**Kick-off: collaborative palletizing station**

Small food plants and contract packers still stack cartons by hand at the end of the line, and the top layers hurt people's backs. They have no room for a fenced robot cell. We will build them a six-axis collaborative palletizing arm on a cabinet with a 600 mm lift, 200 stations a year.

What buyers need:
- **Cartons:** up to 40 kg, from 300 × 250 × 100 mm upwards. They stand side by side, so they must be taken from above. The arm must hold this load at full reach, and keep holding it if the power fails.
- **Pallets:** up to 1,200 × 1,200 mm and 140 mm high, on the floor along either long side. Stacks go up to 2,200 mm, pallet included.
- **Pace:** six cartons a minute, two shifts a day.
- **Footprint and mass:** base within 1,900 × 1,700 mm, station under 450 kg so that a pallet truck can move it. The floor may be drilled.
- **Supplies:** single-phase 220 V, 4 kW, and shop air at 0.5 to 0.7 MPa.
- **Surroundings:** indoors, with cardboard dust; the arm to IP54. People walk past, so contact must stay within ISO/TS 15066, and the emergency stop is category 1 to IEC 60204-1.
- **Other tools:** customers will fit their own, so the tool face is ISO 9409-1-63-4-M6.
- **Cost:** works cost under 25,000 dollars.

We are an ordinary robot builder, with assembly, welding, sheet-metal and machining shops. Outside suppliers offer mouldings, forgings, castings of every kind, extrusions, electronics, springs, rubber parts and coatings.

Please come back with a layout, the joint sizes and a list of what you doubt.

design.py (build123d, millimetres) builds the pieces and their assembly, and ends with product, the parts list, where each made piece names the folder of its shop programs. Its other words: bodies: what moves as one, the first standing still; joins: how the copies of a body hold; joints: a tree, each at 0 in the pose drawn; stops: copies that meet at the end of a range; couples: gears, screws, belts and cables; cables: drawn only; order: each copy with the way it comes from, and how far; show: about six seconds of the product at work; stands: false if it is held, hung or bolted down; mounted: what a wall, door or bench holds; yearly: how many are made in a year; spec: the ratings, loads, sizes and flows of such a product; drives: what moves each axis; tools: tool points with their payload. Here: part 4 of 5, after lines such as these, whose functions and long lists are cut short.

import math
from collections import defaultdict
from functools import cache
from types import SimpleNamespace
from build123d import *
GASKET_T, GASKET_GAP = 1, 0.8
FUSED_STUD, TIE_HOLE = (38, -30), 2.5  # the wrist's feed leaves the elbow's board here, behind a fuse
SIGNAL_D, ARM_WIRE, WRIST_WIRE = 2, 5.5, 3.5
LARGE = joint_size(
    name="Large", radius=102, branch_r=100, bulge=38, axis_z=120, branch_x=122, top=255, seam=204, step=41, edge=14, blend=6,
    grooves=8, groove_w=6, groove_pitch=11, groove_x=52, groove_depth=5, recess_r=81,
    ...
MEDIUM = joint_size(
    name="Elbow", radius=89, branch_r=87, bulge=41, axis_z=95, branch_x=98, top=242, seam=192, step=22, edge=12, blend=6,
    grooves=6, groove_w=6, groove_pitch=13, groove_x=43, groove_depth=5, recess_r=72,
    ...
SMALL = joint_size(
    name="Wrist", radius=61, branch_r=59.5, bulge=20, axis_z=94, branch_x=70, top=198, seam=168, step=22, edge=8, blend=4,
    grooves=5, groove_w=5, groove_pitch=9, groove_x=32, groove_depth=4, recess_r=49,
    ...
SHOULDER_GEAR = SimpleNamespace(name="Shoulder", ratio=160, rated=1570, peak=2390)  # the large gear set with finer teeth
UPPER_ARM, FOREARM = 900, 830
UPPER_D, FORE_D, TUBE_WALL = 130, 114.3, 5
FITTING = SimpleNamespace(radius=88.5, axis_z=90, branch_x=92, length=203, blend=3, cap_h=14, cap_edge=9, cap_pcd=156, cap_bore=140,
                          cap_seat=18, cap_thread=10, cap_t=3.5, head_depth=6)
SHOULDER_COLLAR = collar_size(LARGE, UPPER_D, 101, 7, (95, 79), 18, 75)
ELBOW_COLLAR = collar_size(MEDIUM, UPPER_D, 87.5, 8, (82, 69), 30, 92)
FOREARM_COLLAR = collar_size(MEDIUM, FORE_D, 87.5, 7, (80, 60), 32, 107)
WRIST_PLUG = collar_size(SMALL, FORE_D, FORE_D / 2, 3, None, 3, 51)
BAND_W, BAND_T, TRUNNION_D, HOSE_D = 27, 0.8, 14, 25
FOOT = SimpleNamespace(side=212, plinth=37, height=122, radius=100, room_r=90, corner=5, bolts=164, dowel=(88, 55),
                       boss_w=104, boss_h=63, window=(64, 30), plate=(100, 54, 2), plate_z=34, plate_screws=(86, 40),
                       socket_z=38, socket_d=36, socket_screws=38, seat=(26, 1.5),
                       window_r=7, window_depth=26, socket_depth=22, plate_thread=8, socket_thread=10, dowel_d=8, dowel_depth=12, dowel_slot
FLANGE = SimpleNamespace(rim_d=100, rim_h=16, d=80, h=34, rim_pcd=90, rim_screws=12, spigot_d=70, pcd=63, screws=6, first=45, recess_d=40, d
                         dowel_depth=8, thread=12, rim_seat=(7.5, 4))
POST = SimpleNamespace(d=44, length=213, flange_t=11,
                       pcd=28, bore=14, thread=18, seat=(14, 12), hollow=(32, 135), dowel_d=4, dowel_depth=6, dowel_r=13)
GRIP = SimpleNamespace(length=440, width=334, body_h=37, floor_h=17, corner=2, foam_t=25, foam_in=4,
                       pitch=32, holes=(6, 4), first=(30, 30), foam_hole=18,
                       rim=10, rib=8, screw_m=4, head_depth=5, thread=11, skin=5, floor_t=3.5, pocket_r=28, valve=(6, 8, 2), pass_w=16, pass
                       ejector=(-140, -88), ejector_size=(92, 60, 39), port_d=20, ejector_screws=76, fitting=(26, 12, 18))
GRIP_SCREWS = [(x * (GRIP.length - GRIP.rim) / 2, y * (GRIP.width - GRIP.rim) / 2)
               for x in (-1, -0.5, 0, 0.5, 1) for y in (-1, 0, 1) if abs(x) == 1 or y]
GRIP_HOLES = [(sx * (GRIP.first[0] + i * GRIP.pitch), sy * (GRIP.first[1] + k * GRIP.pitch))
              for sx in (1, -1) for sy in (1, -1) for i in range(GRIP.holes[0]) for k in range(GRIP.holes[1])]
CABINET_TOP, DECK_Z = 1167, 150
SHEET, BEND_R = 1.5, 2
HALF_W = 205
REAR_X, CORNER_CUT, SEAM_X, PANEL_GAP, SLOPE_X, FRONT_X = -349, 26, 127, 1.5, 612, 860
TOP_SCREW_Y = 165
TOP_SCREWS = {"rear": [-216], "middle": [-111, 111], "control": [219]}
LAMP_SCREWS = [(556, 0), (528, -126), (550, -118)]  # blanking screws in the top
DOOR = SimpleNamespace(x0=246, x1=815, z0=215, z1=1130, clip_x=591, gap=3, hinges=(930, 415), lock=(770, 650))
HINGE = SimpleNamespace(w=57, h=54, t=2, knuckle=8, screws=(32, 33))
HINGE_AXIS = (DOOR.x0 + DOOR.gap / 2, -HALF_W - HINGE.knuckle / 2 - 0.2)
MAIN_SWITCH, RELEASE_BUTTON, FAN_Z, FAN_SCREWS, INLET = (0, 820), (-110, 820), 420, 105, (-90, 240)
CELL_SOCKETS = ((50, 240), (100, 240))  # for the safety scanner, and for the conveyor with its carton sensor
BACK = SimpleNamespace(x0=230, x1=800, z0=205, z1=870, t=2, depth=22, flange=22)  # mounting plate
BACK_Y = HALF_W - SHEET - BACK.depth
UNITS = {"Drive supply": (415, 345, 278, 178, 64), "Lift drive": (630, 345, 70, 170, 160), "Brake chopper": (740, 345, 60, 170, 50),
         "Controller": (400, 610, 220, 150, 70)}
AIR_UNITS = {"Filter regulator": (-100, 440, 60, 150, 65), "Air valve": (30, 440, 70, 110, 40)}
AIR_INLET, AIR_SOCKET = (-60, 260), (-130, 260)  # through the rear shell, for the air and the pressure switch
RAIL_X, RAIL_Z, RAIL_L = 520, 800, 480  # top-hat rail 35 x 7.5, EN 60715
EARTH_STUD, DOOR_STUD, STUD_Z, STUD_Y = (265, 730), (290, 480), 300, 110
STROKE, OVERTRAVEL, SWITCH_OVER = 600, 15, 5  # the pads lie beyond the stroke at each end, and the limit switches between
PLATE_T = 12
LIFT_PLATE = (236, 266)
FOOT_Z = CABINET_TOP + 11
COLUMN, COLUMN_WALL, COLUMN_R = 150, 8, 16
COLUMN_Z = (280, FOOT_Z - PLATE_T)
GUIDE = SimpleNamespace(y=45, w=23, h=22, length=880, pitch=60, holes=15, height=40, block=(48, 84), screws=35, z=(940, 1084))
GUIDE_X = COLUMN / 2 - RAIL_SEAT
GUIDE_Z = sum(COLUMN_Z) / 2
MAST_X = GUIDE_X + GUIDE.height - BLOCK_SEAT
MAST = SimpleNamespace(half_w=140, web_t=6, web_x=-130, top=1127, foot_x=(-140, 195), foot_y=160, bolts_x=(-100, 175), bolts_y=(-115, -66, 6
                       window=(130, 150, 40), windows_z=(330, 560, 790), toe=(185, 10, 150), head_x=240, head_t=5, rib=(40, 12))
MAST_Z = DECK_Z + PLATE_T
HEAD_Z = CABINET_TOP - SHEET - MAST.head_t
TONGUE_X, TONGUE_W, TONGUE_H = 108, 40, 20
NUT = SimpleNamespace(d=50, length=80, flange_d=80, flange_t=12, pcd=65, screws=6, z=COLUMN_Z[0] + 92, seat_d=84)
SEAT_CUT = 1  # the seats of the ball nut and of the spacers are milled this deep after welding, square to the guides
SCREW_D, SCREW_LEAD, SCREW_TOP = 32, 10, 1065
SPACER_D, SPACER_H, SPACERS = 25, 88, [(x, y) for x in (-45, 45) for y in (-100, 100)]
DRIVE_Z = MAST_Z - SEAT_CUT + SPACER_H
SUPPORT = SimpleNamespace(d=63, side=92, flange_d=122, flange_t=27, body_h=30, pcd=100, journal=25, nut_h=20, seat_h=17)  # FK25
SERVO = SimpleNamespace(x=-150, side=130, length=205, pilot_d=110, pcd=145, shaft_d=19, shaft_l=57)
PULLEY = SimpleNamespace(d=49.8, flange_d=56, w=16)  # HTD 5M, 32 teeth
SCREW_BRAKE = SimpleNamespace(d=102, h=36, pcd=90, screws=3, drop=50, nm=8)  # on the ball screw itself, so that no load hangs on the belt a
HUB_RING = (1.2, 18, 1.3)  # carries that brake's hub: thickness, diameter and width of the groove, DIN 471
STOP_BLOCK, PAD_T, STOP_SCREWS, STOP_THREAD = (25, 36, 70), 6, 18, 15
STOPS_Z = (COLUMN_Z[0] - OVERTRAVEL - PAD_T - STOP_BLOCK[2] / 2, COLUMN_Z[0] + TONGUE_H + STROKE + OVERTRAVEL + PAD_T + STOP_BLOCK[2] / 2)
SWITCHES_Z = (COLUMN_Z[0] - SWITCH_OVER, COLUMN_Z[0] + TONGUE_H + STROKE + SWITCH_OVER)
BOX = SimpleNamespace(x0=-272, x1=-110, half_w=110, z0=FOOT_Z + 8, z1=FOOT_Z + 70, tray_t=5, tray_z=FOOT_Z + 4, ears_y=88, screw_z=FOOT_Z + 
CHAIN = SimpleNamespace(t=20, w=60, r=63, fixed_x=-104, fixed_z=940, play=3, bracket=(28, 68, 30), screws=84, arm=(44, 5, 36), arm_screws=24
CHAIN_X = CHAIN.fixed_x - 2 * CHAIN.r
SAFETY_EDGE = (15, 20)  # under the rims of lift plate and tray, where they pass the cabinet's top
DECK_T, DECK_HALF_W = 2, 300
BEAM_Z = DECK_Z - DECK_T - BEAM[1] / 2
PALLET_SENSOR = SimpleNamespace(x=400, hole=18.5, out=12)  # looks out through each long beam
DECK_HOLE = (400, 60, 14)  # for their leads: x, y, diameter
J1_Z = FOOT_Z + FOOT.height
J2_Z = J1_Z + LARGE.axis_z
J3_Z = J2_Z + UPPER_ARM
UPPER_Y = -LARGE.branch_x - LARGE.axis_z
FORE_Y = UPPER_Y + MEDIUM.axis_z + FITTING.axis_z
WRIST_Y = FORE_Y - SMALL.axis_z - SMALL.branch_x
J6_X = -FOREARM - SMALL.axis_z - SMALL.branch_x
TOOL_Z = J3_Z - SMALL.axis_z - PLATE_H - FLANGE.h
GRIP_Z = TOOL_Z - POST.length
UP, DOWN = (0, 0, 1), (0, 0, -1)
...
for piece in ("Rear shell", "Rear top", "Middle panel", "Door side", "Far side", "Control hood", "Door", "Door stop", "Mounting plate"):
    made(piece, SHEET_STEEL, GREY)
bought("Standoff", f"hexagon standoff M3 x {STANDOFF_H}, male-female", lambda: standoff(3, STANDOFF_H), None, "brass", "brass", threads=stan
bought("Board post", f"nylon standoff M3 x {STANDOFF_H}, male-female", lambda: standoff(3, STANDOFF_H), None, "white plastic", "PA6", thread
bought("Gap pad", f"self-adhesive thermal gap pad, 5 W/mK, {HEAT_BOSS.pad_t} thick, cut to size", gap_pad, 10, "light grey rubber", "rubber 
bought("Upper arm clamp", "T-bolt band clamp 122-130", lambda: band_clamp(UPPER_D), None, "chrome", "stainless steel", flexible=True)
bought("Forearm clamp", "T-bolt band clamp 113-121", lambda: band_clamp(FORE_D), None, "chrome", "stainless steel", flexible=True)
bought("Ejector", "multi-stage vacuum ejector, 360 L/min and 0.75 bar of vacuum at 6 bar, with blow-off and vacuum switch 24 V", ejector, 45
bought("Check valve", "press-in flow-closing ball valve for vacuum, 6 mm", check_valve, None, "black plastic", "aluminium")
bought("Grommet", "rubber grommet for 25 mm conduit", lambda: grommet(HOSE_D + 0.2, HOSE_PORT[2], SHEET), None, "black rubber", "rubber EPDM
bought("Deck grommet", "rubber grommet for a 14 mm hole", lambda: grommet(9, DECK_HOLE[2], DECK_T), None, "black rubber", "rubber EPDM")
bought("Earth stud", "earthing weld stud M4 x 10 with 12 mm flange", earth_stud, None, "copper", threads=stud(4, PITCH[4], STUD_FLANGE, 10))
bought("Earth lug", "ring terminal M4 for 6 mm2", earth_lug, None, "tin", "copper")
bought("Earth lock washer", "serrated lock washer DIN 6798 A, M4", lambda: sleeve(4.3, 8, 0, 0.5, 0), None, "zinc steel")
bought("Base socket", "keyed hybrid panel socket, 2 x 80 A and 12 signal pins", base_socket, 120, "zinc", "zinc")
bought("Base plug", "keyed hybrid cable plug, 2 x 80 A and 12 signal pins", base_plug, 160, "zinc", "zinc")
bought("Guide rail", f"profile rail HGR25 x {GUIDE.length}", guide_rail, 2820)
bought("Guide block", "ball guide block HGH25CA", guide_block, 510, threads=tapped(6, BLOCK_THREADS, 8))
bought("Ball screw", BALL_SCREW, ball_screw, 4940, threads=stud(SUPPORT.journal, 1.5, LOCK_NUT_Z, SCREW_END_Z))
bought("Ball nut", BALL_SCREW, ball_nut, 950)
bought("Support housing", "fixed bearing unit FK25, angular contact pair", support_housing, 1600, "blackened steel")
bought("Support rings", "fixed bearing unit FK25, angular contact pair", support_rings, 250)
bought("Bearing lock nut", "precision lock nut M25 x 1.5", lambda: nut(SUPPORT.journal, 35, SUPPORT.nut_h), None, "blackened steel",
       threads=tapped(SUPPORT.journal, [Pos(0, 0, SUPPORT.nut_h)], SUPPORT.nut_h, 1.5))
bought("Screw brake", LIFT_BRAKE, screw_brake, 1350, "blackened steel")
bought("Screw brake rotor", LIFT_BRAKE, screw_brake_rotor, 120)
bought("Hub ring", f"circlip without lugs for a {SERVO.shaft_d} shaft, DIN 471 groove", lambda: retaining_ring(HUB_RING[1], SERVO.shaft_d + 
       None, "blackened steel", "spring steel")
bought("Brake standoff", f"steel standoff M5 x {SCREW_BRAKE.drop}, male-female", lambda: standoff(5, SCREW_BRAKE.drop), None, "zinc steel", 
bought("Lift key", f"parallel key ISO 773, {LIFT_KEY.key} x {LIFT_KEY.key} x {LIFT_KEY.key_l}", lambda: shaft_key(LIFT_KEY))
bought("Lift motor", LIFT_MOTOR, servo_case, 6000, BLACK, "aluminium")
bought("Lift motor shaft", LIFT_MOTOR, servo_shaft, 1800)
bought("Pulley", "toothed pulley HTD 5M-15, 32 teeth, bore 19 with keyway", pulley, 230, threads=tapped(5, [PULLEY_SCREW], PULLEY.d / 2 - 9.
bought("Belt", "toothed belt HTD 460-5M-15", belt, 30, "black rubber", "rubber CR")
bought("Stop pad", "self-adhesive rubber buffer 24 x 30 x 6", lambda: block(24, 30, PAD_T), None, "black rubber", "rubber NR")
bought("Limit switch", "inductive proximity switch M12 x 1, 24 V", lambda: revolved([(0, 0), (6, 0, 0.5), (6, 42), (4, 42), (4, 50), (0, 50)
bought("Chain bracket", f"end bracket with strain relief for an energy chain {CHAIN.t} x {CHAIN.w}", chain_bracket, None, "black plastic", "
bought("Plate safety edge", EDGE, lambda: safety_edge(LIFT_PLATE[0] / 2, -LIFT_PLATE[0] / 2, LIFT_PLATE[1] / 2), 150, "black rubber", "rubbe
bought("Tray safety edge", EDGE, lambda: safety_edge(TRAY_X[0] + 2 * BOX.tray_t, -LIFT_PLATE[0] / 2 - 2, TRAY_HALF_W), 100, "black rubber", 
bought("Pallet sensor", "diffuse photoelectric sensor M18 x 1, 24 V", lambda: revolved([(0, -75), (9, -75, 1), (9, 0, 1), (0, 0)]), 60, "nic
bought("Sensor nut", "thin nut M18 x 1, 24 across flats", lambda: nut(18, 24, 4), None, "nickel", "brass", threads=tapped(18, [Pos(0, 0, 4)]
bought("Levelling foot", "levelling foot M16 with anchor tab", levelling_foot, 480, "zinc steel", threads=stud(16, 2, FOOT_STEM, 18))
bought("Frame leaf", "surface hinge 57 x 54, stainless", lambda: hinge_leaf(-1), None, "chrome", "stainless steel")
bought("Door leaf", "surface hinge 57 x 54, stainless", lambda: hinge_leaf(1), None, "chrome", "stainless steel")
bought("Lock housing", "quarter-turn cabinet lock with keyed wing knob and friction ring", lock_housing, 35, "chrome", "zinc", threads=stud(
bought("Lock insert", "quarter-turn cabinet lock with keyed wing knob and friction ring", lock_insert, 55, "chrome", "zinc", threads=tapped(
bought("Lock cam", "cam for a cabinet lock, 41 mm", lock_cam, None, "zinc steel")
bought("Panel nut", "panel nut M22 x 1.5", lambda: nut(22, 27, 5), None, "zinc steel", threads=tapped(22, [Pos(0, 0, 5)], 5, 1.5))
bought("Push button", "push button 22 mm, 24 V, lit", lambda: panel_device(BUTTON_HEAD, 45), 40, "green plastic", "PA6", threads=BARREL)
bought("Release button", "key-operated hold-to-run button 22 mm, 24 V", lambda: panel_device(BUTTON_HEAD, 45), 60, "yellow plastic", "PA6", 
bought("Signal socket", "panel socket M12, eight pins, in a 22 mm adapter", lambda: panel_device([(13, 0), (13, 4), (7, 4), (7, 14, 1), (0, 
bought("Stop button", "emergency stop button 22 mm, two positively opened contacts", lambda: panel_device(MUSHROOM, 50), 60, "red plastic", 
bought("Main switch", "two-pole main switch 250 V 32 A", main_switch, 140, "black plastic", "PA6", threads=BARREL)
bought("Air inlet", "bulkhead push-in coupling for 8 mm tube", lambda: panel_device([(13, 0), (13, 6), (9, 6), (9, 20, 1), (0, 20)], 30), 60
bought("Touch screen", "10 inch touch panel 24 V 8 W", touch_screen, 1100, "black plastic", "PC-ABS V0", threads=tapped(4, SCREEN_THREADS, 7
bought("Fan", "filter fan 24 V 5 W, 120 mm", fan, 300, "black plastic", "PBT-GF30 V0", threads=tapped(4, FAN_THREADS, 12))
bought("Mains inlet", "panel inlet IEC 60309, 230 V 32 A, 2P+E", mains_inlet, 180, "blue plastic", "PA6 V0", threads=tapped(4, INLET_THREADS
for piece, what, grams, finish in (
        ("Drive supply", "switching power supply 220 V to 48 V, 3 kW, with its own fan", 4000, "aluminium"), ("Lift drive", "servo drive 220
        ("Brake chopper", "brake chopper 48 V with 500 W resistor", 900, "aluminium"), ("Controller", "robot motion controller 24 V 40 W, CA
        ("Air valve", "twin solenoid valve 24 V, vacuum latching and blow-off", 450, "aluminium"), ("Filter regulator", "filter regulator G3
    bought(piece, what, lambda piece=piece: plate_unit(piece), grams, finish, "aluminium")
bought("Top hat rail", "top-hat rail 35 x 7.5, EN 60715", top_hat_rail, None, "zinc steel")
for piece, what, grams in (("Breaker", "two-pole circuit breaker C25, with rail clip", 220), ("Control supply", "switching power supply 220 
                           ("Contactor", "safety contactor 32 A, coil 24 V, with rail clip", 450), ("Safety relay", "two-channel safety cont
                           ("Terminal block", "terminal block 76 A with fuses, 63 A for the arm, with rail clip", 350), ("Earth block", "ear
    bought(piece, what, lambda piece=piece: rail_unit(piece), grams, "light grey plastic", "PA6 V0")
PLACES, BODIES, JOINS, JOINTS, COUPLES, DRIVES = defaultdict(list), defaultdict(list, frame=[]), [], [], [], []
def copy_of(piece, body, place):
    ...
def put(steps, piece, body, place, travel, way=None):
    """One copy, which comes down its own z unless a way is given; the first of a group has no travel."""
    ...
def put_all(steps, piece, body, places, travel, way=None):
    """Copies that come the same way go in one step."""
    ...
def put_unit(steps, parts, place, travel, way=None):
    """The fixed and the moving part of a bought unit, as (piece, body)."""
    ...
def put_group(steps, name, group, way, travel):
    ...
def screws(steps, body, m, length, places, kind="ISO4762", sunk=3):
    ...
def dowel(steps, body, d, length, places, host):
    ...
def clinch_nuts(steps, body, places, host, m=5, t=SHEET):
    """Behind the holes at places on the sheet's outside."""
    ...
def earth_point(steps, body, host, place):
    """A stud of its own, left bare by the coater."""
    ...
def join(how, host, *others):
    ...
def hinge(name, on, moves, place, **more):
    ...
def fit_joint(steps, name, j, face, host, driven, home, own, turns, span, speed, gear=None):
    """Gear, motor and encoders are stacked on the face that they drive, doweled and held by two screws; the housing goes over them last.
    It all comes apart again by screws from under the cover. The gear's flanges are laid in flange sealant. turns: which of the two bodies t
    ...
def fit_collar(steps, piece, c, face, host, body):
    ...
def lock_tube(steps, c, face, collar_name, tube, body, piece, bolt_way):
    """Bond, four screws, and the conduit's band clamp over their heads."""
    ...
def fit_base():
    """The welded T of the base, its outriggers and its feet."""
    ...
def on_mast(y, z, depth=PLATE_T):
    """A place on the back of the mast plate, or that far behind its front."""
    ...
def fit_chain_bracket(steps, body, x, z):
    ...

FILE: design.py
def fit_lift(steps):
    mast = []
    foot = put(mast, "Mast foot", "frame", Pos(0, 0, DECK_Z), 0)
    plate = put(mast, "Mast plate", "frame", frame((MAST_X + PLATE_T, 0, 0), (0, -1, 0), (-1, 0, 0)), 20, UP)
    join("weld", foot, plate)
    for side in (-1, 1):
        web = put(mast, "Mast web", "frame", frame((0, side * (MAST.half_w + MAST.web_t / 2) + MAST.web_t / 2, 0), z_dir=(0, -1, 0)), 20, (0, side, 0))
        join("weld", web, foot, plate, put(mast, "Head rail", "frame", Pos(0, side * TOP_SCREW_Y, HEAD_Z), 20))
    join("weld", plate, *put_all(mast, "Mast rib", "frame", [frame((MAST_X + PLATE_T, 0, z - MAST.rib[1] / 2), (0, -1, 0)) for z in GUIDE.z], 20, (1, 0, 0)))
    join("weld", plate, put(mast, "Guard comb", "frame", Pos(0, 0, MAST.top), 60, (1, 0, 0)))
    earth_point(mast, "frame", plate, on_mast(STUD_Y, STUD_Z))
    put_group(steps, "mast", mast, UP, 50)
    screws(steps, "frame", 12, 35, [Pos(x, y, MAST_Z) for x, y in MAST_BOLTS])
    pads = []
    for z, side in zip(STOPS_Z, (1, -1)):
        stop = put(steps, "Stop block", "frame", on_mast(0, z, 0), 40, (-1, 0, 0))
        pads.append(put(steps, "Stop pad", "frame", frame((MAST_X - STOP_BLOCK[0] / 2, 0, z + side * STOP_BLOCK[2] / 2), z_dir=(0, 0, side)), 10))
        join("glue", stop, pads[-1])
    screws(steps, "frame", 8, 25, [on_mast(y, z) for y, z in STOP_HOLES])
    put_all(steps, "Limit switch", "frame", [on_mast(y, z, TONGUE_X + 2 - MAST_X) for y, z in SWITCH_HOLES], 30)
    put_all(steps, standard("Thin nut M12x1", "ISO4035 M12x1", lambda: nut(12, 18, 6)), "frame", [on_mast(y, z) for y, z in SWITCH_HOLES], 40)

    moving, drive = [], []
    column = put(moving, "Column", "column", Pos(0, 0, COLUMN_Z[0]), 0)
    top = put(moving, "Lift plate", "column", Pos(0, 0, COLUMN_Z[1]), 20)
    flange = Pos(0, 0, NUT.z)
    tongue = put(moving, "Stop tongue", "column", Pos(COLUMN / 2, 0, COLUMN_Z[0]), 20, (1, 0, 0))
    join("weld", column, top, tongue, put(moving, "Nut plate", "column", flange, 100, DOWN))
    on_column = lambda y, z: frame((GUIDE_X, y, z), (0, 1, 0), (1, 0, 0))
    for y in (-GUIDE.y, GUIDE.y):
        put(moving, "Guide rail", "column", on_column(y, GUIDE_Z), 40)
    screws(moving, "column", 6, 20, [on_column(y, z + COLUMN_Z[0]) * Pos(0, 0, GUIDE.h - 9) for y, z in RAIL_SCREWS])
    for y, z in BLOCK_PLACES[::-1]:
        put(moving, "Guide block", "frame", on_column(y, z), z - COLUMN_Z[0] + 60, DOWN)
    join("glue", top, put(moving, "Plate safety edge", "column", Pos(0, 0, COLUMN_Z[1]), LIFT_PLATE[0] + 10, (1, 0, 0)))
    spindle, ball_nut_copy = copy_of("Ball screw", "lift screw", Location()), copy_of("Ball nut", "column", flange)
    moving.append({"put": [spindle, ball_nut_copy], "from": list(DOWN), "travel": SCREW_TOP - COLUMN_Z[0] + 20})
    screws(moving, "column", 8, 25, [flange * Pos(x, y, -NUT.flange_t) * TURNED for x, y in NUT_SCREWS])
    put(drive, "Drive plate", "frame", Pos(0, 0, DRIVE_Z), 0)
    put(drive, "Bearing seat", "frame", Pos(0, 0, SERVO_Z), 20)
    put_unit(drive, [("Support housing", "frame"), ("Support rings", "lift screw")], Pos(0, 0, SUPPORT_Z), 35)
    screws(drive, "frame", 10, 45, [Pos(x, y, SUPPORT_Z + SUPPORT.flange_t - 1 - SUPPORT_SEAT) for x, y in SUPPORT_SCREWS])
    motor = put_unit(drive, [("Lift motor", "frame"), ("Lift motor shaft", "lift motor")], Pos(SERVO.x, 0, SERVO_Z), 65)
    screws(drive, "frame", 8, 35, [Pos(x, y, SERVO_Z + 12) for x, y in SERVO_SCREWS])
    under = [Pos(x, y, DRIVE_Z) * TURNED for x, y in SERVO_SCREWS]
    put_all(drive, standard("Washer M8", "ISO7089 M8", lambda: sleeve(8.4, 16, 0, 1.6, 0)), "frame", under, 15)
    put_all(drive, standard("Nut M8", "ISO4032 M8", lambda: nut(8, 13, 6.8)), "frame", [p * Pos(0, 0, 1.6) for p in under], 15)
    put_group(moving, "lift drive", drive, DOWN, 270)
    put(moving, "Bearing lock nut", "lift screw", Pos(0, 0, SCREW_END_Z), 80, DOWN)
    wheels = []
    for x, body, shaft in ((0, "lift screw", spindle), (SERVO.x, "lift motor", motor[1])):
        join("press", shaft, put(moving, "Lift key", body, Pos(x, 0, 0) * lift_key_seat(LIFT_KEYS_Z[0]), 10))
        wheels.append(put(moving, "Pulley", body, Pos(x, 0, PULLEY_Z), 55, DOWN))
        screws(moving, body, 5, 12, [Pos(x, 0, PULLEY_Z) * PULLEY_SCREW * Pos(0, 0, SERVO.shaft_d / 2 - 1 + 12 - PULLEY.d / 2)], "ISO4026", 20)
    band = copy_of("Belt", "frame", Pos(0, 0, PULLEY_Z + 2.5))
    moving.append({"put": [band], "in_place": "wound"})
    join("press", spindle, put(moving, "Lift key", "lift screw", lift_key_seat(LIFT_KEYS_Z[1]), 10))
    put_all(moving, "Brake standoff", "frame", [Pos(x, y, DRIVE_Z) * TURNED for x, y in BRAKE_SCREWS], 15)
    put_unit(moving, [("Screw brake", "frame"), ("Screw brake rotor", "lift screw")], Pos(0, 0, BRAKE_Z), 35, DOWN)
    join("snap", spindle, put(moving, "Hub ring", "lift screw", Pos(0, 0, BRAKE_Z - HUB_DROP - HUB_RING[0]), 20, DOWN))
    screws(moving, "frame", 5, 35, [Pos(x, y, BRAKE_Z - SCREW_BRAKE.h + BRAKE_SEAT) * TURNED for x, y in BRAKE_SCREWS])
    for side, piece in ((-1, "Near guard"), (1, "Far guard")):
        half = []
        clinch_nuts(half, "frame", guard_places(side), put(half, piece, "frame", Location(), 0))
        put_group(moving, piece.lower(), half, (0, side, 0), 140)
    put_all(steps, "Spacer", "frame", [Pos(x, y, MAST_Z - SEAT_CUT) for x, y in SPACERS], 20)
    put_group(steps, "column", moving, (-1, 0, 0), 300)
    screws(steps, "frame", 6, 16, [on_mast(y, z) for y, z in BLOCK_SCREWS])
    screws(steps, "frame", 5, 10, guard_places(-1, MAST.web_t) + guard_places(1, MAST.web_t))
    screws(steps, "frame", 10, 110, [Pos(x, y, SERVO_Z) for x, y in SPACERS])
    arm = []
    put(arm, "Chain arm", "frame", Location(), 0)
    fit_chain_bracket(arm, "frame", CHAIN.fixed_x, CHAIN.fixed_z)
    put_group(steps, "chain's fixed end", arm, (-1, 0, 0), 70)
    screws(steps, "frame", 6, 12, arm_places(MAST.web_t))

    JOINTS.append({"name": "lift", "type": "slide", "on": "frame", "moves": "column", "at": [GUIDE_X, 0, GUIDE.z[0]], "axis": list(UP), "range": [-OVERTRAVEL, STROKE + OVERTRAVEL]})
    hinge("lift screw", "frame", "lift screw", Pos(0, 0, SUPPORT_Z))
    hinge("lift motor", "frame", "lift motor", Pos(SERVO.x, 0, SERVO_Z))
    COUPLES.append({"follows": "lift screw", "drive": "lift", "ratio": -360 / SCREW_LEAD, "between": [spindle, ball_nut_copy], "unit": True})
    COUPLES.append({"follows": "lift motor", "drive": "lift screw", "between": wheels[::-1], "belt": band})
    DRIVES.append({"joint": "lift", "by": motor, "rated": 2500, "peak": 7500, "speed": 330, "brake": True})
    return top, [{"joint": "lift", "at": at, "between": [tongue, pad]} for at, pad in zip((-OVERTRAVEL, STROKE + OVERTRAVEL), pads)]


def fit_device(steps, piece, place, body="frame"):
    name = put(steps, piece, body, place, 65)
    put(steps, "Panel nut", body, place * Pos(0, 0, -SHEET) * TURNED, 65)
    return name


def on_back(x, z, lift=0.0):
    return frame((x, BACK_Y - lift, z), z_dir=(0, -1, 0))


def inside(x, z, side):
    """A place on the inner face of a side of the cabinet."""
    return frame((x, side * (HALF_W - SHEET), z), (side, 0, 0), (0, -side, 0))


def fit_cabinet(steps):
    rear, control, back, rail, door = [], [], [], [], []
    shell = put(rear, "Rear shell", "frame", Location(), 0)
    join("weld", shell, put(rear, "Rear top", "frame", Pos(0, 0, CABINET_TOP - SHEET), 20))
    earth_point(rear, "frame", shell, frame((REAR_X + SHEET, STUD_Y, STUD_Z), (0, 1, 0), (1, 0, 0)))
    for name in AIR_UNITS:
        put(rear, name, "frame", air_unit_place(name), 20)
        screws(rear, "frame", 4, 8, [p * Pos(0, 0, 2) for p in air_unit_screws(name)])
        put_all(rear, "Nut M4", "frame", [p * Pos(0, 0, -SHEET) * TURNED for p in air_unit_screws(name)], 10)
    fit_device(rear, "Air inlet", on_rear(*AIR_INLET))
    fit_device(rear, "Signal socket", on_rear(*AIR_SOCKET))
    put_group(steps, "rear cover", rear, (-1, 0, 0), 260)
    for side in (-1, 1):
        panel = []
        earth_point(panel, "frame", put(panel, "Middle panel", "frame", Rot(0, 0, 90 + 90 * side), 0), inside(0, STUD_Z, side))
        put_group(steps, f"middle panel {side + 1}", panel, (0, side, 0), 80)

    far = put(control, "Far side", "frame", frame((0, HALF_W, 0), z_dir=(0, -1, 0)), 0)
    plate = put(back, "Mounting plate", "frame", Location(), 0)
    clinch_nuts(back, "frame", [on_back(x, z) for x, z in BACK_TAPS], plate, 4, BACK.t)
    earth_point(back, "frame", plate, on_back(*EARTH_STUD))
    put_group(control, "mounting plate", back, (0, -1, 0), 30)
    join("weld", far, plate)
    hood = put(control, "Control hood", "frame", Location(), 40, (0, -1, 0))
    wall = []
    near = put(wall, "Door side", "frame", frame((0, SHEET - HALF_W, 0), z_dir=(0, -1, 0)), 0)
    strip = put(wall, "Door stop", "frame", Location(), 20, (0, 1, 0))
    join("weld", near, strip)
    put_group(control, "door frame", wall, (0, -1, 0), 30)
    join("weld", hood, far, near)
    lamps = [Pos(x, y, CABINET_TOP) for x, y in LAMP_SCREWS]
    clinch_nuts(control, "frame", side_places(HINGE_SCREWS[-1]), near)
    clinch_nuts(control, "frame", lamps, hood)
    screws(control, "frame", 5, 8, lamps, "ISO7380")
    put(control, "Touch screen", "frame", SCREEN_PLACE, 45)
    screws(control, "frame", 4, 8, [SCREEN_PLACE * Pos(0, 0, -SHEET) * p for p in SCREEN_THREADS])
    for piece, places in (("Push button", SLOPE_BUTTONS), ("Stop button", [STOP_BUTTON]), ("Main switch", [FRONT * Pos(*MAIN_SWITCH)]),
                          ("Release button", [FRONT * Pos(*RELEASE_BUTTON)]), ("Signal socket", [FRONT * Pos(*p) for p in CELL_SOCKETS])):
        for place in places:
            fit_device(control, piece, place)
    put(control, "Fan", "frame", FRONT * Pos(0, FAN_Z, -SHEET), 45, (-1, 0, 0))
    screws(control, "frame", 4, 10, [FRONT * Pos(0, FAN_Z) * p for p in FAN_THREADS], "ISO7380")
    put(control, "Mains inlet", "frame", FRONT * Pos(*INLET), 35)
    screws(control, "frame", 4, 8, [FRONT * Pos(*INLET, -SHEET) * p for p in INLET_THREADS])
    for piece, (x, z, w, h, _) in UNITS.items():
        put(control, piece, "frame", on_back(x, z), 400)
    screws(control, "frame", 4, 8, [on_back(x + a, z + b, 2) for x, z, w, h, _ in UNITS.values() for a, b in unit_screws(w, h)])
    hat = put(rail, "Top hat rail", "frame", on_back(RAIL_X, RAIL_Z), 0)
    for piece, (xs, _, _) in RAIL_UNITS.items():
        for x in xs:
            join("clamp", hat, put(rail, piece, "frame", on_back(x, RAIL_Z), RAIL_L, (1, 0, 0)))  # its sprung clip also snaps on from the front
    put_group(control, "switchgear", rail, (0, -1, 0), 400)
    screws(control, "frame", 4, 8, [on_back(RAIL_X + x, RAIL_Z, 1) for x in RAIL_SCREW_X])

    leaf = put(door, "Door", "door", Location(), 0)
    clinch_nuts(door, "door", side_places(HINGE_SCREWS[1]), leaf)
    earth_point(door, "door", leaf, inside(*DOOR_STUD, -1))
    for place in side_places([(HINGE_AXIS[0], z) for z in DOOR.hinges]):
        put_unit(door, [("Frame leaf", "frame"), ("Door leaf", "door")], place, 10)
    screws(door, "door", 5, 8, side_places(HINGE_SCREWS[1], depth=-HINGE.t), "ISO7380")
    lock = side_places([DOOR.lock])[0]
    barrel = put_unit(door, [("Lock housing", "door"), ("Lock insert", "lock")], lock, 25)
    put(door, "Panel nut", "door", lock * Pos(0, 0, -SHEET) * TURNED, 25)
    put_group(control, "door", door, (0, -1, 0), 40)
    screws(control, "frame", 5, 8, side_places(HINGE_SCREWS[-1], depth=-HINGE.t), "ISO7380")
    for piece, place in (("Lock cam", lock), ("Button screw M5x8", lock * Pos(0, 0, CAM_Z - 4) * TURNED)):  # through the cabinet's open back
        control.append({"put": [copy_of(piece, "lock", place)], "path": [[0, 30, 0], [-700, 0, 0]]})
    put_group(steps, "control cabinet", control, (1, 0, 0), 760)
    screws(steps, "frame", 5, 8, [p for section in TOP_SCREWS for p in top_places(section) + skirt_places(section, -1) + skirt_places(section, 1)], "ISO7380")
    hinge("lock", "door", "lock", lock, range=[0, 90], holds_by=barrel)
    hinge("door", "frame", "door", Pos(*HINGE_AXIS, DOOR.hinges[0]) * TURNED, range=[0, 170], after={"lock": 90}, holds_by="hand")
    return {"joint": "door", "at": 0, "between": [leaf, strip]}


HOME = {"base": frame((0, 0, J1_Z), (0, -1, 0)),
        "shoulder": frame((0, -LARGE.branch_x, J2_Z), UP, (0, -1, 0)),
        "elbow": frame((0, UPPER_Y + MEDIUM.axis_z, J3_Z), DOWN, (0, -1, 0)),
        "wrist 1": frame((-FOREARM, FORE_Y - SMALL.axis_z, J3_Z), (1, 0, 0), (0, 1, 0)),
        "wrist 2": frame((-FOREARM - SMALL.axis_z, WRIST_Y, J3_Z), (0, 1, 0), (1, 0, 0)),
        "wrist 3": frame((J6_X, WRIST_Y, J3_Z - SMALL.axis_z))}
FITTING_PLACE = frame(HOME["elbow"].position, (-1, 0, 0), (0, 1, 0))
FULL_TURN = [-180, 180]  # of each joint by itself; the controller keeps the arm off the cabinet, and the gripper off the forearm
ELBOW_FOLD = 168  # each way from straight; beyond it the first wrist housing would strike the shoulder
TOOL = Pos(J6_X, WRIST_Y, 0)
FLOOR_Z = GRIP_Z - GRIP.body_h - GASKET_GAP
PAD_Z = FLOOR_Z - GRIP.floor_h - GRIP.foam_t


def fit_wrist():
    """Built aside, from the tool's end inwards."""
    steps = []
    plate = put(steps, "Output plate", "tool", HOME["wrist 3"], 0)
    third = fit_joint(steps, "wrist 3", SMALL, HOME["wrist 3"], plate, "tool", HOME["wrist 3"], "hand", "tool", FULL_TURN, 210)
    second = fit_joint(steps, "wrist 2", SMALL, HOME["wrist 3"] * branch_face(SMALL), third, "hand", HOME["wrist 2"], "wrist", "hand", FULL_TURN, 180)
    first = fit_joint(steps, "wrist 1", SMALL, HOME["wrist 2"] * branch_face(SMALL), second, "wrist", HOME["wrist 1"], "forearm", "wrist", FULL_TURN, 210)
    return steps, fit_collar(steps, "Wrist plug", WRIST_PLUG, HOME["wrist 1"] * branch_face(SMALL), first, "forearm")


def fit_elbow():
    steps = []
    tee = put(steps, "Elbow fitting", "forearm", FITTING_PLACE, 0)
    body = fit_joint(steps, "elbow", MEDIUM, FITTING_PLACE * FITTING_OUTPUT, tee, "forearm", HOME["elbow"], "upper arm", "forearm", [-ELBOW_FOLD - 90, ELBOW_FOLD - 90], 150)
    upper = fit_collar(steps, "Elbow collar", ELBOW_COLLAR, HOME["elbow"] * branch_face(MEDIUM), body, "upper arm")
    fore = fit_collar(steps, "Forearm collar", FOREARM_COLLAR, FITTING_PLACE * FITTING_BRANCH, tee, "forearm")
    cap = FITTING_PLACE * Pos(0, 0, FITTING.length + GASKET_GAP)
    put(steps, "Cap gasket", "forearm", cap * Pos(0, 0, -GASKET_T), 10)
    put(steps, "Elbow cap", "forearm", cap, 10)
    screws(steps, "forearm", 4, 16, [cap * Pos(x, y, FITTING.cap_h - FITTING.head_depth) for x, y in CAP_SCREWS])
    return steps, upper, fore

def fit_arm(steps, lift_plate):
    base, foot_steps = Pos(0, 0, FOOT_Z), []
    dowel(steps, "column", FOOT.dowel_d, 20, [Pos(x, y, FOOT_Z - 10) for x, y in FOOT_DOWELS], lift_plate)
    foot = put(foot_steps, "Base foot", "column", base, 0)
    lid = base * FOOT_FRONT * Pos(0, 0, GASKET_GAP)
    put(foot_steps, "Service gasket", "column", lid * Pos(0, 0, -GASKET_T), 10)
    put(foot_steps, "Service plate", "column", lid, 10)
    screws(foot_steps, "column", 3, 8, [lid * Pos(x, y, FOOT.plate[2]) for x, y in corners(*FOOT.plate_screws)], "ISO7380")
    tray = put(foot_steps, "Cable tray", "column", Location(), 20, (-1, 0, 0))
    fit_chain_bracket(foot_steps, "column", CHAIN_X, BOX.tray_z)
    join("glue", tray, put(foot_steps, "Tray safety edge", "column", Pos(0, 0, BOX.tray_z), 40, DOWN))
    socket = base * FOOT_BACK * Pos(0, 0, BOX.tray_t)
    inlet = put(foot_steps, "Base socket", "column", socket, 30)
    screws(foot_steps, "column", 4, 16, [socket * Pos(x, y, 3) for x, y in corners(FOOT.socket_screws, FOOT.socket_screws)])
    put_group(steps, "foot", foot_steps, UP, 40)
    seats = [Pos(x, y, FOOT_Z + FOOT.plinth - FOOT.seat[1]) for x, y in corners(FOOT.bolts, FOOT.bolts)]
    put_all(steps, standard("Washer M12", "ISO7089 M12", lambda: sleeve(13, 24, 0, 2.5, 0)), "column", seats, 100)
    screws(steps, "column", 12, 50, [p * Pos(0, 0, 2.5) for p in seats])
    join("press", inlet, put(steps, "Base plug", "column", socket, 20))  # it is held by its bayonet ring
    box = []
    join("snap", put(box, "Cable box", "column", Location(), 0), put(box, "Grommet", "column", frame((HOSE_PORT[0], BOX.half_w, HOSE_PORT[1]), z_dir=(0, 1, 0)), 10))
    put_group(steps, "black box", box, UP, 80)
    screws(steps, "column", 5, 8, [frame((BOX.x0, y, z), (0, -1, 0), (-1, 0, 0)) for y, z in BOX_SCREWS], "ISO7380")

    first = fit_joint(steps, "base", LARGE, Pos(0, 0, J1_Z), foot, "column", HOME["base"], "turret", "turret", FULL_TURN, 180)
    second = fit_joint(steps, "shoulder", LARGE, HOME["base"] * branch_face(LARGE), first, "turret", HOME["shoulder"], "upper arm", "upper arm", FULL_TURN, 112, SHOULDER_GEAR)
    root = HOME["shoulder"] * branch_face(LARGE)
    lower = fit_collar(steps, "Shoulder collar", SHOULDER_COLLAR, root, second, "upper arm")
    tube = put(steps, "Upper arm tube", "upper arm", root * Pos(0, 0, SHOULDER_COLLAR.height), 80)
    lock_tube(steps, SHOULDER_COLLAR, root, lower, tube, "upper arm", "Upper arm clamp", (1, 0, 0))
    elbow, upper, fore = fit_elbow()
    put_group(steps, "elbow joint", elbow, UP, 90)
    lock_tube(steps, ELBOW_COLLAR, HOME["elbow"] * branch_face(MEDIUM), upper, tube, "upper arm", "Upper arm clamp", (1, 0, 0))
    root = FITTING_PLACE * FITTING_BRANCH
    tube = put(steps, "Forearm tube", "forearm", root * Pos(0, 0, FOREARM_COLLAR.height), 100)
    lock_tube(steps, FOREARM_COLLAR, root, fore, tube, "forearm", "Forearm clamp", UP)
    wrist, plug = fit_wrist()
    put_group(steps, "wrist joints", wrist, (-1, 0, 0), 80)
    lock_tube(steps, WRIST_PLUG, HOME["wrist 1"] * branch_face(SMALL), plug, tube, "forearm", "Forearm clamp", UP)


def fit_gripper(steps):
    face, top, under, stem, plate = TOOL * Pos(0, 0, TOOL_Z), TOOL * Pos(0, 0, GRIP_Z), TOOL * Pos(0, 0, FLOOR_Z), [], []
    flange = put(steps, "Tool flange", "tool", face, 10, DOWN)
    screws(steps, "tool", 4, 20, [face * Pos(x, y, FLANGE.h - FLANGE.rim_h + FLANGE.rim_seat[1]) * TURNED for x, y in RIM_SCREWS])
    post = put(stem, "Post", "tool", face, 0)
    dowel(stem, "tool", FLANGE.dowel_d, 2 * FLANGE.dowel_depth, [face * Pos(FLANGE.pcd / 2, 0, -FLANGE.dowel_depth)], post)
    dowel(stem, "tool", POST.dowel_d, 2 * POST.dowel_depth, [top * Pos(*POST_DOWEL, POST.dowel_depth) * TURNED], post)
    put_group(steps, "post", stem, DOWN, 15)
    screws(steps, "tool", 6, 20, [face * Pos(x, y, -POST.flange_t) * TURNED for x, y in TOOL_SCREWS])
    put(steps, "Gripper body", "tool", top, 10, DOWN)
    screws(steps, "tool", 8, 40, [top * Pos(x, y, POST.seat[1] - GRIP.body_h) * TURNED for x, y in POST_SCREWS])
    put(steps, "Gripper gasket", "tool", under, 10, DOWN)
    floor = put(plate, "Gripper floor", "tool", under, 0)
    join("press", floor, *put_all(plate, "Check valve", "tool", [under * Pos(x, y, -GRIP.floor_h) for x, y in GRIP_HOLES], 10, DOWN))
    put_group(steps, "valve plate", plate, DOWN, 10)
    for front in (True, False):
        screws(steps, "tool", GRIP.screw_m, 40, [top * Pos(x, y, -GRIP.head_depth) for x, y in GRIP_SCREWS if (y < 0) == front], sunk=10)
    join("glue", floor, put(steps, "Foam pad", "tool", TOOL * Pos(0, 0, PAD_Z), 10, DOWN))
    put(steps, "Ejector gasket", "tool", top * Pos(*GRIP.ejector, GASKET_GAP - GASKET_T), 20)
    put(steps, "Ejector", "tool", top * Pos(*GRIP.ejector, GASKET_GAP), 20)
    screws(steps, "tool", 4, 40, [top * Pos(x, y, GASKET_GAP + GRIP.ejector_size[2] - 5) for x, y in EJECTOR_SCREWS])  # set in thread sealant
    return flange


ORDER, FEET = fit_base()
LIFT_TOP, STOPS = fit_lift(ORDER)
STOPS.append(fit_cabinet(ORDER))
fit_arm(ORDER, LIFT_TOP)
TOOL_FLANGE = fit_gripper(ORDER)


CABLES = []
RED, BLUE, EARTH, BUS, LEAD, AIR = "red plastic", "blue plastic", "#9bbf2a plastic", "#6a3fa0 plastic", "black plastic", "#3a7fd0 plastic"
LINK_WIRES = (RED, LEAD, BUS)


def add_cable(d, finish, points):
    CABLES.append({"d": d, "finish": finish, "through": [[body, [round(v, 2) for v in p], [round(v, 4) for v in Vector(way).normalized()]] for body, p, way in points]})


def cable(d, finish, corners_on_way, radius=None):
    """Straight from corner to corner, each (body, point), and round them at a little over three diameters."""
    stops = [(body, Vector(p)) for body, p in corners_on_way]
    stops = [s for k, s in enumerate(stops) if not k or (s[1] - stops[k - 1][1]).length > 0.01]
    ways = [(b[1] - a[1]).normalized() for a, b in zip(stops, stops[1:])]
    points = [(*stops[0], ways[0])]
    for (body, p), before, after in zip(stops[1:], ways, ways[1:]):
        reach = (radius or 3.15 * d) * math.tan(math.radians(before.get_angle(after)) / 2)
        points += [(body, p - before * reach, before), (body, p + after * reach, after)] if reach > 1 else [(body, p, before + after)]
    add_cable(d, finish, points + [(*stops[-1], ways[-1])])


def on(body, place, *points):
    return [(body, (place * Pos(*p)).position) for p in points]


# ---------------------------------------------------------------- in the arm
OWNERS = {"base": (LARGE, "turret"), "shoulder": (LARGE, "upper arm"), "elbow": (MEDIUM, "upper arm"),
          "wrist 1": (SMALL, "forearm"), "wrist 2": (SMALL, "wrist"), "wrist 3": (SMALL, "hand")}


def wire_z(j):
    return j.z_parts + j.board.stud_h + 2


def to_hub(name, k, d):
    """Wire k of three, up the centre tube, where it is free to twist, and under a tie to its terminal or socket."""
    j, body = OWNERS[name]
    y, z, b = (k - 1) * (d + 0.2), wire_z(j), j.board
    end = FUSED_STUD if name == "elbow" and k == 0 else ((b.stud_x, b.stud_x, b.bus_x[0] - 3)[k], b.link_y[k])
    return on(body, HOME[name], (0, y, j.z_tube - 20), (0, y, z), (*end, z))


def from_edge(name, k, d):
    """From its terminal or socket, under a tie and over the board's cut edge, down beside the motor and out through the branch."""
    j, body = OWNERS[name]
    y, z, b = (k - 1) * (d + 0.2), wire_z(j), j.board
    x = max(b.stud_x + b.lug + 3.2 * d, j.case_d / 2 + d)
    return on(body, HOME[name], ((b.stud_x, b.stud_x, b.bus_x[1] + 3)[k], b.link_y[k], z), (x, b.link_y[k], z), (x, y, j.axis_z), (j.branch_x + 10, y, j.axis_z))


def wire_arm():
    big, small = ARM_WIRE, WRIST_WIRE
    for k, colour in enumerate(LINK_WIRES):
        y = (k - 1) * (big + 0.2)
        cable(big, colour, on("column", Pos(0, 0, FOOT_Z), (22 - BOX.tray_t - FOOT.side / 2, y, FOOT.socket_z), (0, y, FOOT.socket_z), (0, y, FOOT.height)) + to_hub("base", k, big))
        cable(big, colour, from_edge("base", k, big) + to_hub("shoulder", k, big))
        cable(big, colour, from_edge("shoulder", k, big) + from_edge("elbow", k, big)[::-1])
        y = (k - 1) * (small + 0.2)
        tee = on("forearm", FITTING_PLACE, (0, y, 0), (0, y, FITTING.axis_z), (FITTING.branch_x + 150, y, FITTING.axis_z))
        cable(small, colour, to_hub("elbow", k, small)[::-1] + tee + from_edge("wrist 1", k, small)[::-1])
        cable(small, colour, to_hub("wrist 1", k, small)[::-1] + from_edge("wrist 2", k, small)[::-1])
        cable(small, colour, to_hub("wrist 2", k, small)[::-1] + from_edge("wrist 3", k, small)[::-1])
    for name, (j, body) in OWNERS.items():
        b, z, notch = j.board, j.z_parts + 3, j.z_case - 8
        edge = lambda y: -b.bulge - math.sqrt(b.radius ** 2 - y ** 2)
        for k, colour in enumerate((RED, LEAD, BLUE)):  # the motor's phases, each with a ring lug
            y0, y, x = (k - 1) * (b.lead_d + 0.6), (k - 1) * b.phase_pitch, b.phase_x - b.lug - 3.2 * b.lead_d
            cable(b.lead_d, colour, on(body, HOME[name], (4 - j.stator_d / 2, y0, notch), (x, y0, notch), (x, y, wire_z(j)), (b.phase_x, y, wire_z(j))))
        y, x, socket = b.lead_y, edge(b.lead_y) - 3.2 * SIGNAL_D, edge(b.lead_y + 6)
        cable(SIGNAL_D, LEAD, on(body, HOME[name], (-math.sqrt((j.case_d / 2 - 0.5) ** 2 - y ** 2), y, j.z_brake - 8), (x, y, j.z_brake - 8), (x, y, z), (socket, y, z)))
        cable(SIGNAL_D, "white plastic", on(body, HOME[name], (4 - j.stator_d / 2, 0, notch + 4), (-j.case_d / 2 - 8, 0, notch + 4), (x, y - 3, notch + 4), (x, y - 3, z), (socket, y - 3, z)))
        reader = -j.track_d[0] / 2 - 3
        cable(SIGNAL_D, "light grey plastic", on(body, HOME[name], (reader, 0, j.z_brake + 10), (reader - 8, 0, j.z_brake + 10), (x, -y, j.z_brake + 10), (x, -y, z), (socket, -y, z)))
        for x, y in b.ties:
            top = wire_z(j) + b.lead_d
            cable(1.5, "#e4e4dc plastic", on(body, HOME[name], (x, -y, j.z_board - 1), (x, -y, top), (x, y, top), (x, y, j.z_board - 1)))


# ---------------------------------------------------------------- in the cabinet
LANES = (215, 482, 724)  # the wires run under each row of units
LEFT_X, RIGHT_X, PASS_Y = 250, 786, 168  # up and down beside the rows, and past the mast


def terminal(unit, across, lift, copy=0):
    """From a unit's terminal down to the lane under its row."""
    x, z = (UNITS[unit][0], UNITS[unit][1] - UNITS[unit][3] / 2 - TERMINAL_H) if unit in UNITS else (RAIL_UNITS[unit][0][copy], RAIL_Z - 45)
    return [(x + across, BACK_Y - lift, z), (x + across, BACK_Y - lift, max(lane for lane in LANES if lane < z))]


def fixed(d, finish, points):
    cable(d, finish, [("frame", p) for p in points])


def link(d, finish, lift, first, last, trunk=LEFT_X):
    a, b = terminal(first[0], first[1], lift, *first[2:]), terminal(last[0], last[1], lift, *last[2:])
    fixed(d, finish, a + ([] if a[1][2] == b[1][2] else [(trunk, *a[1][1:]), (trunk, *b[1][1:])]) + b[::-1])


def to_unit(d, finish, lift, lead, unit, across, trunk):
    """lead: from the device to a point whose height it keeps as far as the trunk."""
    end, (x, y, z) = terminal(unit, across, lift), lead[-1]
    fixed(d, finish, lead + [(trunk, end[1][1], z), (trunk, *end[1][1:])] + end[::-1])


def behind(place, depth, further=35):
    return [tuple((place * Pos(0, 0, -z)).position) for z in (depth, depth + further)]


def wire_cabinet():
    (y0, z0), (y1, z1), over = INLET, MAIN_SWITCH, RAIL_Z + 80
    for k, colour in enumerate(("brown plastic", BLUE)):
        y, lift, side = 5 * k - 2.5, 14 + 5 * k, 8 * k - 4
        fixed(4.5, colour, [(FRONT_X - 25, y0 + y, z0), (FRONT_X - 90, y0 + y, z0), (FRONT_X - 90, y1 + y, z1 - 100), (FRONT_X - 90, y1 + y, z1), (FRONT_X - 60, y1 + y, z1)])
        x = RAIL_UNITS["Breaker"][0][0] + side
        fixed(4.5, colour, [(FRONT_X - 50 + y, y1 + 9.5, z1), (FRONT_X - 50 + y, BACK_Y - lift, z1), (FRONT_X - 50 + y, BACK_Y - lift, over), (x, BACK_Y - lift, over), (x, BACK_Y - lift, RAIL_Z + 45)])
        link(3.5, colour, lift + 10, ("Breaker", side), ("Control supply", side - 15))
        link(4.5, colour, lift, ("Breaker", side), ("Contactor", side - 8))
        a, b = (x + side for x in RAIL_UNITS["Contactor"][0])
        fixed(4.5, colour, [(a, BACK_Y - lift - 14, RAIL_Z + 45), (a, BACK_Y - lift - 14, over - 15), (b, BACK_Y - lift - 14, over - 15), (b, BACK_Y - lift - 14, RAIL_Z + 45)])
        link(4.5, colour, lift, ("Contactor", side - 8, 1), ("Drive supply", side - 110))
        link(3.5, colour, lift, ("Contactor", side + 8, 1), ("Lift drive", side - 22), RIGHT_X)
    for k, colour in enumerate((RED, LEAD)):
        lift, side = 25 + 7 * k, 10 * k - 5
        link(ARM_WIRE, colour, lift, ("Drive supply", 100 + side), ("Terminal block", 35 + side), RIGHT_X)
        link(4, colour, lift - 12, ("Brake chopper", side), ("Terminal block", 15 + side), RIGHT_X - 12)
        link(3, colour, lift, ("Control supply", 18 + side), ("Terminal block", side - 38))
        link(3, colour, lift, ("Terminal block", side - 22), ("Controller", side - 90))
        link(3, LEAD, lift + 5, ("Safety relay", side - 10), ("Contactor", 18, k))
    link(4, LEAD, 36, ("Terminal block", -10), ("Safety relay", 14))
    link(4, LEAD, 13, ("Safety relay", 4), ("Controller", -60))
    link(5, BUS, 35, ("Controller", 95), ("Lift drive", -6), RIGHT_X - 4)
    to_unit(4, LEAD, 36, behind(STOP_BUTTON, 50), "Safety relay", 18, RIGHT_X - 10)
    for k, place in enumerate(SLOPE_BUTTONS):
        to_unit(3.5, LEAD, 13 + 4 * k, behind(place, 45), "Controller", 40 + 6 * k, RIGHT_X - 18)
    to_unit(5, LEAD, 28, behind(SCREEN_PLACE, 36, 60), "Controller", 25, LEFT_X)
    to_unit(3, LEAD, 36, behind(FRONT * Pos(0, FAN_Z), 39.5, 15), "Terminal block", 45, RIGHT_X + 8)
    to_unit(4, LEAD, 30, behind(FRONT * Pos(*RELEASE_BUTTON), 45), "Safety relay", -18, RIGHT_X - 24)
    for k, (place, unit, across) in enumerate(zip(CELL_SOCKETS, ("Safety relay", "Controller"), (10, 85))):
        to_unit(5, LEAD, 24 + 8 * k, behind(FRONT * Pos(*place), 24, 25), unit, across, RIGHT_X - 6)
    for k, side in enumerate((-1, 1)):  # the pallet sensors
        x, y = DECK_HOLE[0] + 2 * side, DECK_HOLE[1]
        to_unit(3.5, LEAD, 16 + 5 * k, [(PALLET_SENSOR.x, side * (DECK_HALF_W + PALLET_SENSOR.out - 75), BEAM_Z), (x, y, BEAM_Z), (x, y, DECK_Z + 30)], "Controller", -75 + 5 * k, LEFT_X + 8)
    end = terminal("Lift drive", -14, BACK_Y - PASS_Y + 16)  # the brake on the ball screw
    z = BRAKE_Z - 12
    fixed(4, LEAD, [(0, SCREW_BRAKE.d / 2, z), (0, 125, z), (-160, 125, z), (-160, end[1][1], z), (-160, *end[1][1:])] + end[::-1])
    for k, (d, y, colour) in enumerate(((8, 20, "orange plastic"), (5, -20, BUS))):  # the lift's motor and encoder
        x, z = SERVO.x - SERVO.side / 2 - 12, SERVO_Z + 130
        end = terminal("Lift drive", 10 + 14 * k, BACK_Y - PASS_Y + 8 * k)
        fixed(d, colour, [(x, y, z), (x - 40, y, z), (x - 40, end[1][1], z), (x - 40, *end[1][1:])] + end[::-1])
    for k, z in enumerate(SWITCHES_Z):
        to_unit(4, LEAD, 30 + 5 * k, [(TONGUE_X + 52, 0, z), (LEFT_X - 50, 0, z), (LEFT_X - 50, BACK_Y - 30 - 5 * k, z)], "Controller", 6 * k, LEFT_X - 8)


def wire_earth():
    """From the inlet to the cabinet's stud, and from the earth block to each mains unit and each part that is only screwed or hinged on."""
    (y0, z0), lift, barrel, low = INLET, STUD_FLANGE + 3.5, 16, LANES[0] + 8
    x, y = EARTH_STUD[0], BACK_Y - lift
    fixed(4.5, EARTH, [(FRONT_X - 25, y0, z0 - 8), (FRONT_X - 70, y0, z0 - 8), (FRONT_X - 70, y, low), (x, y, low), (x, y, EARTH_STUD[1] - barrel)])
    to_unit(4.5, EARTH, 12, [(FRONT_X - 25, y0, z0 - 8), (FRONT_X - 60, y0, z0 - 8), (FRONT_X - 60, 100, z0 - 8)], "Earth block", 10, RIGHT_X + 14)
    for k, (unit, across) in enumerate((("Drive supply", -95), ("Lift drive", -30), ("Control supply", -28))):
        link(3.5, EARTH, 18 + 5 * k, ("Earth block", 10), (unit, across), RIGHT_X + 4)
    z, wall, past = STUD_Z - barrel, HALF_W - SHEET - lift, MAST.half_w + 16
    studs = ((REAR_X + SHEET + lift, STUD_Y, past), (0, wall, past), (0, -wall, -past), (MAST_X + PLATE_T + lift, STUD_Y, STUD_Y))
    for k, (x, y, lane) in enumerate(studs):
        level = z - 35 + 5 * k
        to_unit(3.5, EARTH, 18 + 5 * k, [(x, y, z), (x, y, level), (x, lane, level), (LEFT_X - 50, lane, level)], "Earth block", 0, LEFT_X - 16)
    (x, z), end = DOOR_STUD, terminal("Earth block", -10, 30)
    strap = on("door", Location(), (x, -wall, z - barrel), (x, -wall, z - 45), (x - 12, 35 - wall, z - 90))  # hangs slack past the hinge
    cable(3.5, EARTH, strap + on("frame", Location(), (x - 80, 45 - wall, z - 170), (x - 80, 110, z - 170), (LEFT_X - 22, end[1][1], z - 140), (LEFT_X - 22, *end[1][1:]), *end[::-1]))


# ---------------------------------------------------------------- up the lift and along the arm
LOOP_LOW = CHAIN.fixed_z - CHAIN.bracket[2] - (STROKE + OVERTRAVEL) / 2 - CHAIN.r - 10  # half of the stroke is paid out of the loop


def air_port(name, across, lift, drop):
    """From under an air unit down to drop below it."""
    z = -AIR_UNITS[name][3] / 2 - TERMINAL_H
    return [tuple((air_unit_place(name) * Pos(across, z - k, lift)).position) for k in (0, drop)]


def wire_air():
    """The shop's air goes into the filter outside, and through the rear shell to the valve."""
    for d, colour, across, (y, z), head in ((8, AIR, -15, AIR_INLET, 20), (4, LEAD, 15, AIR_SOCKET, 14)):
        start = air_port("Filter regulator", across, 30, 12)
        fixed(d, colour, start + [(REAR_X - 55, y, z + 40), (REAR_X - 55, y, z), (REAR_X - head, y, z)])
    end = air_port("Air valve", -24, 24, 40)
    fixed(8, AIR, behind(on_rear(*AIR_INLET), 30, 40) + [(REAR_X + 70, end[1][1], AIR_INLET[1] + 45)] + end[::-1])
    for k, lead in enumerate((behind(on_rear(*AIR_SOCKET), 24, 35), air_port("Air valve", 26, 16, 60))):
        x, y, z = lead[-1]
        to_unit(4, LEAD, 14 + 6 * k, lead + [(x, PASS_Y + 12, z), (LEFT_X - 50, PASS_Y + 12, z)], "Controller", 70 + 8 * k, LEFT_X - 28)


def wire_lift():
    """The energy chain carries power, bus, air, and the leads of the vacuum switch and the safety edges. It is drawn as three strands, and the wires and tubes,
    which run on unbroken inside it and inside the arm's hose, only up to their ends"""
    x, mouth, back = CHAIN.fixed_x, CHAIN.fixed_z - CHAIN.bracket[2] / 2, MAST.web_x - 55
    feeds = [(ARM_WIRE, RED, "Terminal block", 28, 12), (ARM_WIRE, LEAD, "Terminal block", 42, 18), (ARM_WIRE, BUS, "Controller", -40, 24),
             (4, LEAD, "Controller", -25, -6), (4, "yellow plastic", "Safety relay", -4, 2)]
    for k, (d, colour, unit, across, y) in enumerate(feeds):
        start, high = terminal(unit, across, BACK_Y - PASS_Y + 5 * (k % 3) - 3), CHAIN.fixed_z + 50 + 9 * k
        lane, riser = start[1][1], LEFT_X - 40 - 9 * k
        fixed(d, colour, start + [(riser, *start[1][1:]), (riser, lane, high), (back, lane, high), (back, y, high), (x, y, high), (x, y, mouth)])
    for k, y in enumerate((-24, -15)):
        start, riser, high = air_port("Air valve", 8 - 16 * k, 24, 30), REAR_X + 85, CHAIN.fixed_z + 50
        fixed(8, AIR, start + [(riser, y - 30, start[1][2]), (riser, y - 30, high), (back, y, high), (x, y, high), (x, y, mouth)])
    for y in (-CHAIN.t, 0, CHAIN.t):
        cable(CHAIN.t, "black plastic", on("frame", Pos(0, y, 0), (x, 0, mouth), (x, 0, LOOP_LOW), (CHAIN_X, 0, LOOP_LOW))
              + on("column", Pos(CHAIN_X, y, BOX.tray_z), (0, 0, -60), (0, 0, -CHAIN.bracket[2] / 2)), CHAIN.r - 0.5)
    z, low = FOOT_Z + FOOT.socket_z, BOX.tray_z - CHAIN.bracket[2] / 2
    for k, colour in enumerate(LINK_WIRES):
        y = (ARM_WIRE + 0.2) * (k - 1)
        cable(ARM_WIRE, colour, on("column", Location(), (CHAIN_X, 18 + y, low), (CHAIN_X, 18 + y, z), (-FOOT.side / 2 - BOX.tray_t - 62, y, z)))
    for d, colour, y, k in ((8, AIR, -24, -1), (8, AIR, -15, 1), (4, LEAD, -6, 0)):
        x, high = CHAIN_X + 4.2 * k, HOSE_PORT[1] + 14
        cable(d, colour, on("column", Location(), (x, y, low), (x, y, high), (x, 45, high), (HOSE_PORT[0] + 4.2 * k, 80, HOSE_PORT[1]), (HOSE_PORT[0] + 4.2 * k, BOX.half_w - 8, HOSE_PORT[1])))
    # the two safety edges, one after the other
    z, rim, y = BOX.tray_z - SAFETY_EDGE[1] / 2, -LIFT_PLATE[0] / 2, TRAY_HALF_W - SAFETY_EDGE[0]
    cable(3, "yellow plastic", on("column", Location(), (CHAIN_X + CHAIN.bracket[0] / 2, 2, z), (CHAIN_X + 40, 2, z), (CHAIN_X + 40, y, z)))
    cable(3, "yellow plastic", on("column", Location(), (rim - 22, y + 7, z - 10), (rim - 22, y + 7, z - 21), (rim - 12, LIFT_PLATE[1] / 2 - 7, z - 21), (rim, LIFT_PLATE[1] / 2 - 7, z - 21)))


CLAMPS_Z = (J2_Z + LARGE.branch_x + SHOULDER_COLLAR.clamp, J3_Z - MEDIUM.branch_x - ELBOW_COLLAR.clamp)
CLAMPS_X = (-FITTING.branch_x - FOREARM_COLLAR.clamp, -FOREARM + SMALL.branch_x + WRIST_PLUG.clamp)
UPPER_HOSE, FORE_HOSE = (UPPER_D + HOSE_D) / 2 + 6, J3_Z + (FORE_D + HOSE_D) / 2 + 1  # where it lies on the tubes
HOSE_END = (-1128, -292, 2038)
# The conduit for air and the vacuum switch: slack at the base, round the back of the elbow and under the wrist.
HOSE = [("column", (HOSE_PORT[0], BOX.half_w - 8, HOSE_PORT[1]), (0, 1, 0)), ("column", (-85, 205, 1215), (1, 0, 0)), ("column", (60, 190, 1212), (1, -0.3, 0)),
        ("turret", (177, 130, 1205), (1, -1, -0.2)), ("turret", (282, -55, 1182), (0.4, -1, 0.1)), ("turret", (296, -165, 1268), (-0.35, -0.5, 1)),
        ("upper arm", (234, -210, 1373), (-0.65, -0.3, 1)), ("upper arm", (155, -232, 1493), (-0.62, -0.1, 1)), ("upper arm", (98, UPPER_Y + 10, CLAMPS_Z[0]), (-0.28, 0, 1)),
        ("upper arm", (UPPER_HOSE, UPPER_Y + 10, 1740), UP), ("upper arm", (UPPER_HOSE + 2, UPPER_Y + 10, 2020), (0.02, 0, 1)), ("upper arm", (100, UPPER_Y + 12, CLAMPS_Z[1]), (0.25, 0.05, 1)),
        ("upper arm", (151, -200, 2242), (0.6, 0.55, 0.8)), ("upper arm", (232, -60, 2330), (0.2, 1, 0.3)), ("forearm", (187, 90, 2375), (-0.9, 0.6, 0.15)),
        ("forearm", (30, 112, 2412), (-1, -0.35, 0.1)), ("forearm", (-88, 10, 2412), (-1, -0.9, -0.05)), ("forearm", (CLAMPS_X[0], FORE_Y + 16, FORE_HOSE + 15), (-1, -0.15, -0.08)),
        ("forearm", (-330, FORE_Y, FORE_HOSE), (-1, 0, 0)), ("forearm", (-560, FORE_Y, FORE_HOSE), (-1, 0, 0)), ("forearm", (CLAMPS_X[1], FORE_Y + 16, FORE_HOSE + 17), (-1, 0.3, 0.08)),
        ("forearm", (-815, 50, 2385), (-0.7, 0.6, -0.7)), ("wrist", (-870, 75, 2268), (-0.3, -0.1, -1)), ("hand", (-901, 30, 2172), (-0.35, -0.6, -0.9)),
        ("tool", (-937, -30, 2096), (-0.55, -0.85, -0.75)), ("tool", (-984, -105, 2043), (-0.6, -0.75, -0.4)), ("tool", (-1085, -180, 2024), (-1, -0.6, 0)), ("tool", HOSE_END, (0.3, -1, 0.1))]


def tie(body, start, centre, along):
    """From a clamp's bolt round the hose."""
    reach = Vector(centre) - Vector(start)
    out = (reach - Vector(along) * reach.dot(Vector(along))).normalized()
    across, r = out.cross(Vector(along)), HOSE_D / 2 + 1.5
    add_cable(3, "#e4e4dc plastic", [(body, Vector(start) + across * 4, reach + across * 8), (body, Vector(centre) + across * r, out), (body, Vector(centre) + out * r, -across),
                                     (body, Vector(centre) - across * r, -out), (body, Vector(start) - across * 4, across * 8 - reach)])


def lay_hose():
    add_cable(HOSE_D, "black rubber", HOSE)
    way = Vector(HOSE[-1][2]).normalized()
    add_cable(HOSE_D + 12, "black plastic", [("tool", Vector(HOSE_END) - way * 30, way), ("tool", HOSE_END, way)])  # its taped end
    out, apart, high = GRIP.fitting
    for side in (-1, 1):
        end = Vector(J6_X + GRIP.ejector[0] + GRIP.ejector_size[0] / 2 + out, WRIST_Y + GRIP.ejector[1] + side * apart, GRIP_Z + high)
        add_cable(8, "#d9dcda plastic", [("tool", Vector(HOSE_END) + Vector(4.2 * side, 0, 0), (0.5, -1, 0.1)), ("tool", end + Vector(-28, -16, 46), (1, -0.05, -0.55)), ("tool", end, (0.25, 0.1, -1))])
        for z, lean in zip(CLAMPS_Z, (-7, 6)):
            tie("upper arm", (UPPER_D / 2 + 8, UPPER_Y - 22, z + 4 * side), (99 + lean * side, UPPER_Y + 11, z + 26 * side), UP)
        for x in CLAMPS_X:
            tie("forearm", (x + 4 * side, FORE_Y - 22, J3_Z + FORE_D / 2 + 8), (x + 24 * side, FORE_Y + 16 - 5 * side * (x < -500), FORE_HOSE + 15), (1, 0, 0))
    add_cable(4, LEAD, [("tool", HOSE_END, (0.3, -1, 0)), ("tool", (HOSE_END[0] + 2, HOSE_END[1] - 18, GRIP_Z + GRIP.ejector_size[2]), DOWN)])


wire_arm()
wire_cabinet()
wire_earth()
wire_air()
wire_lift()
lay_hose()

def copies(piece):
    shape = BUILDERS[piece]()
    return [place * shape for place in PLACES[piece]]


if __name__ == "__main__":
    assembly = Compound(children=[
        *copies("Large flexspline"),  # Large flexspline
        *copies("Large circular spline"),  # Large circular spline
        *copies("Large wave generator"),  # Large wave generator
        *copies("Shoulder flexspline"),  # Shoulder flexspline
        *copies("Shoulder circular spline"),  # Shoulder circular spline
        *copies("Shoulder wave generator"),  # Shoulder wave generator
        *copies("Elbow flexspline"),  # Elbow flexspline
        *copies("Elbow circular spline"),  # Elbow circular spline
        *copies("Elbow wave generator"),  # Elbow wave generator
        *copies("Wrist flexspline"),  # Wrist flexspline
        *copies("Wrist circular spline"),  # Wrist circular spline
        *copies("Wrist wave generator"),  # Wrist wave generator
        *copies("Large housing"),  # Large housing
        *copies("Large cover"),  # Large cover
        *copies("Large gasket"),  # Large gasket
        *copies("Large motor casing"),  # Large motor casing
        *copies("Large end plate"),  # Large end plate
        *copies("Large rotor shaft"),  # Large rotor shaft
        *copies("Large clamp ring"),  # Large clamp ring
        *copies("Large centre tube"),  # Large centre tube
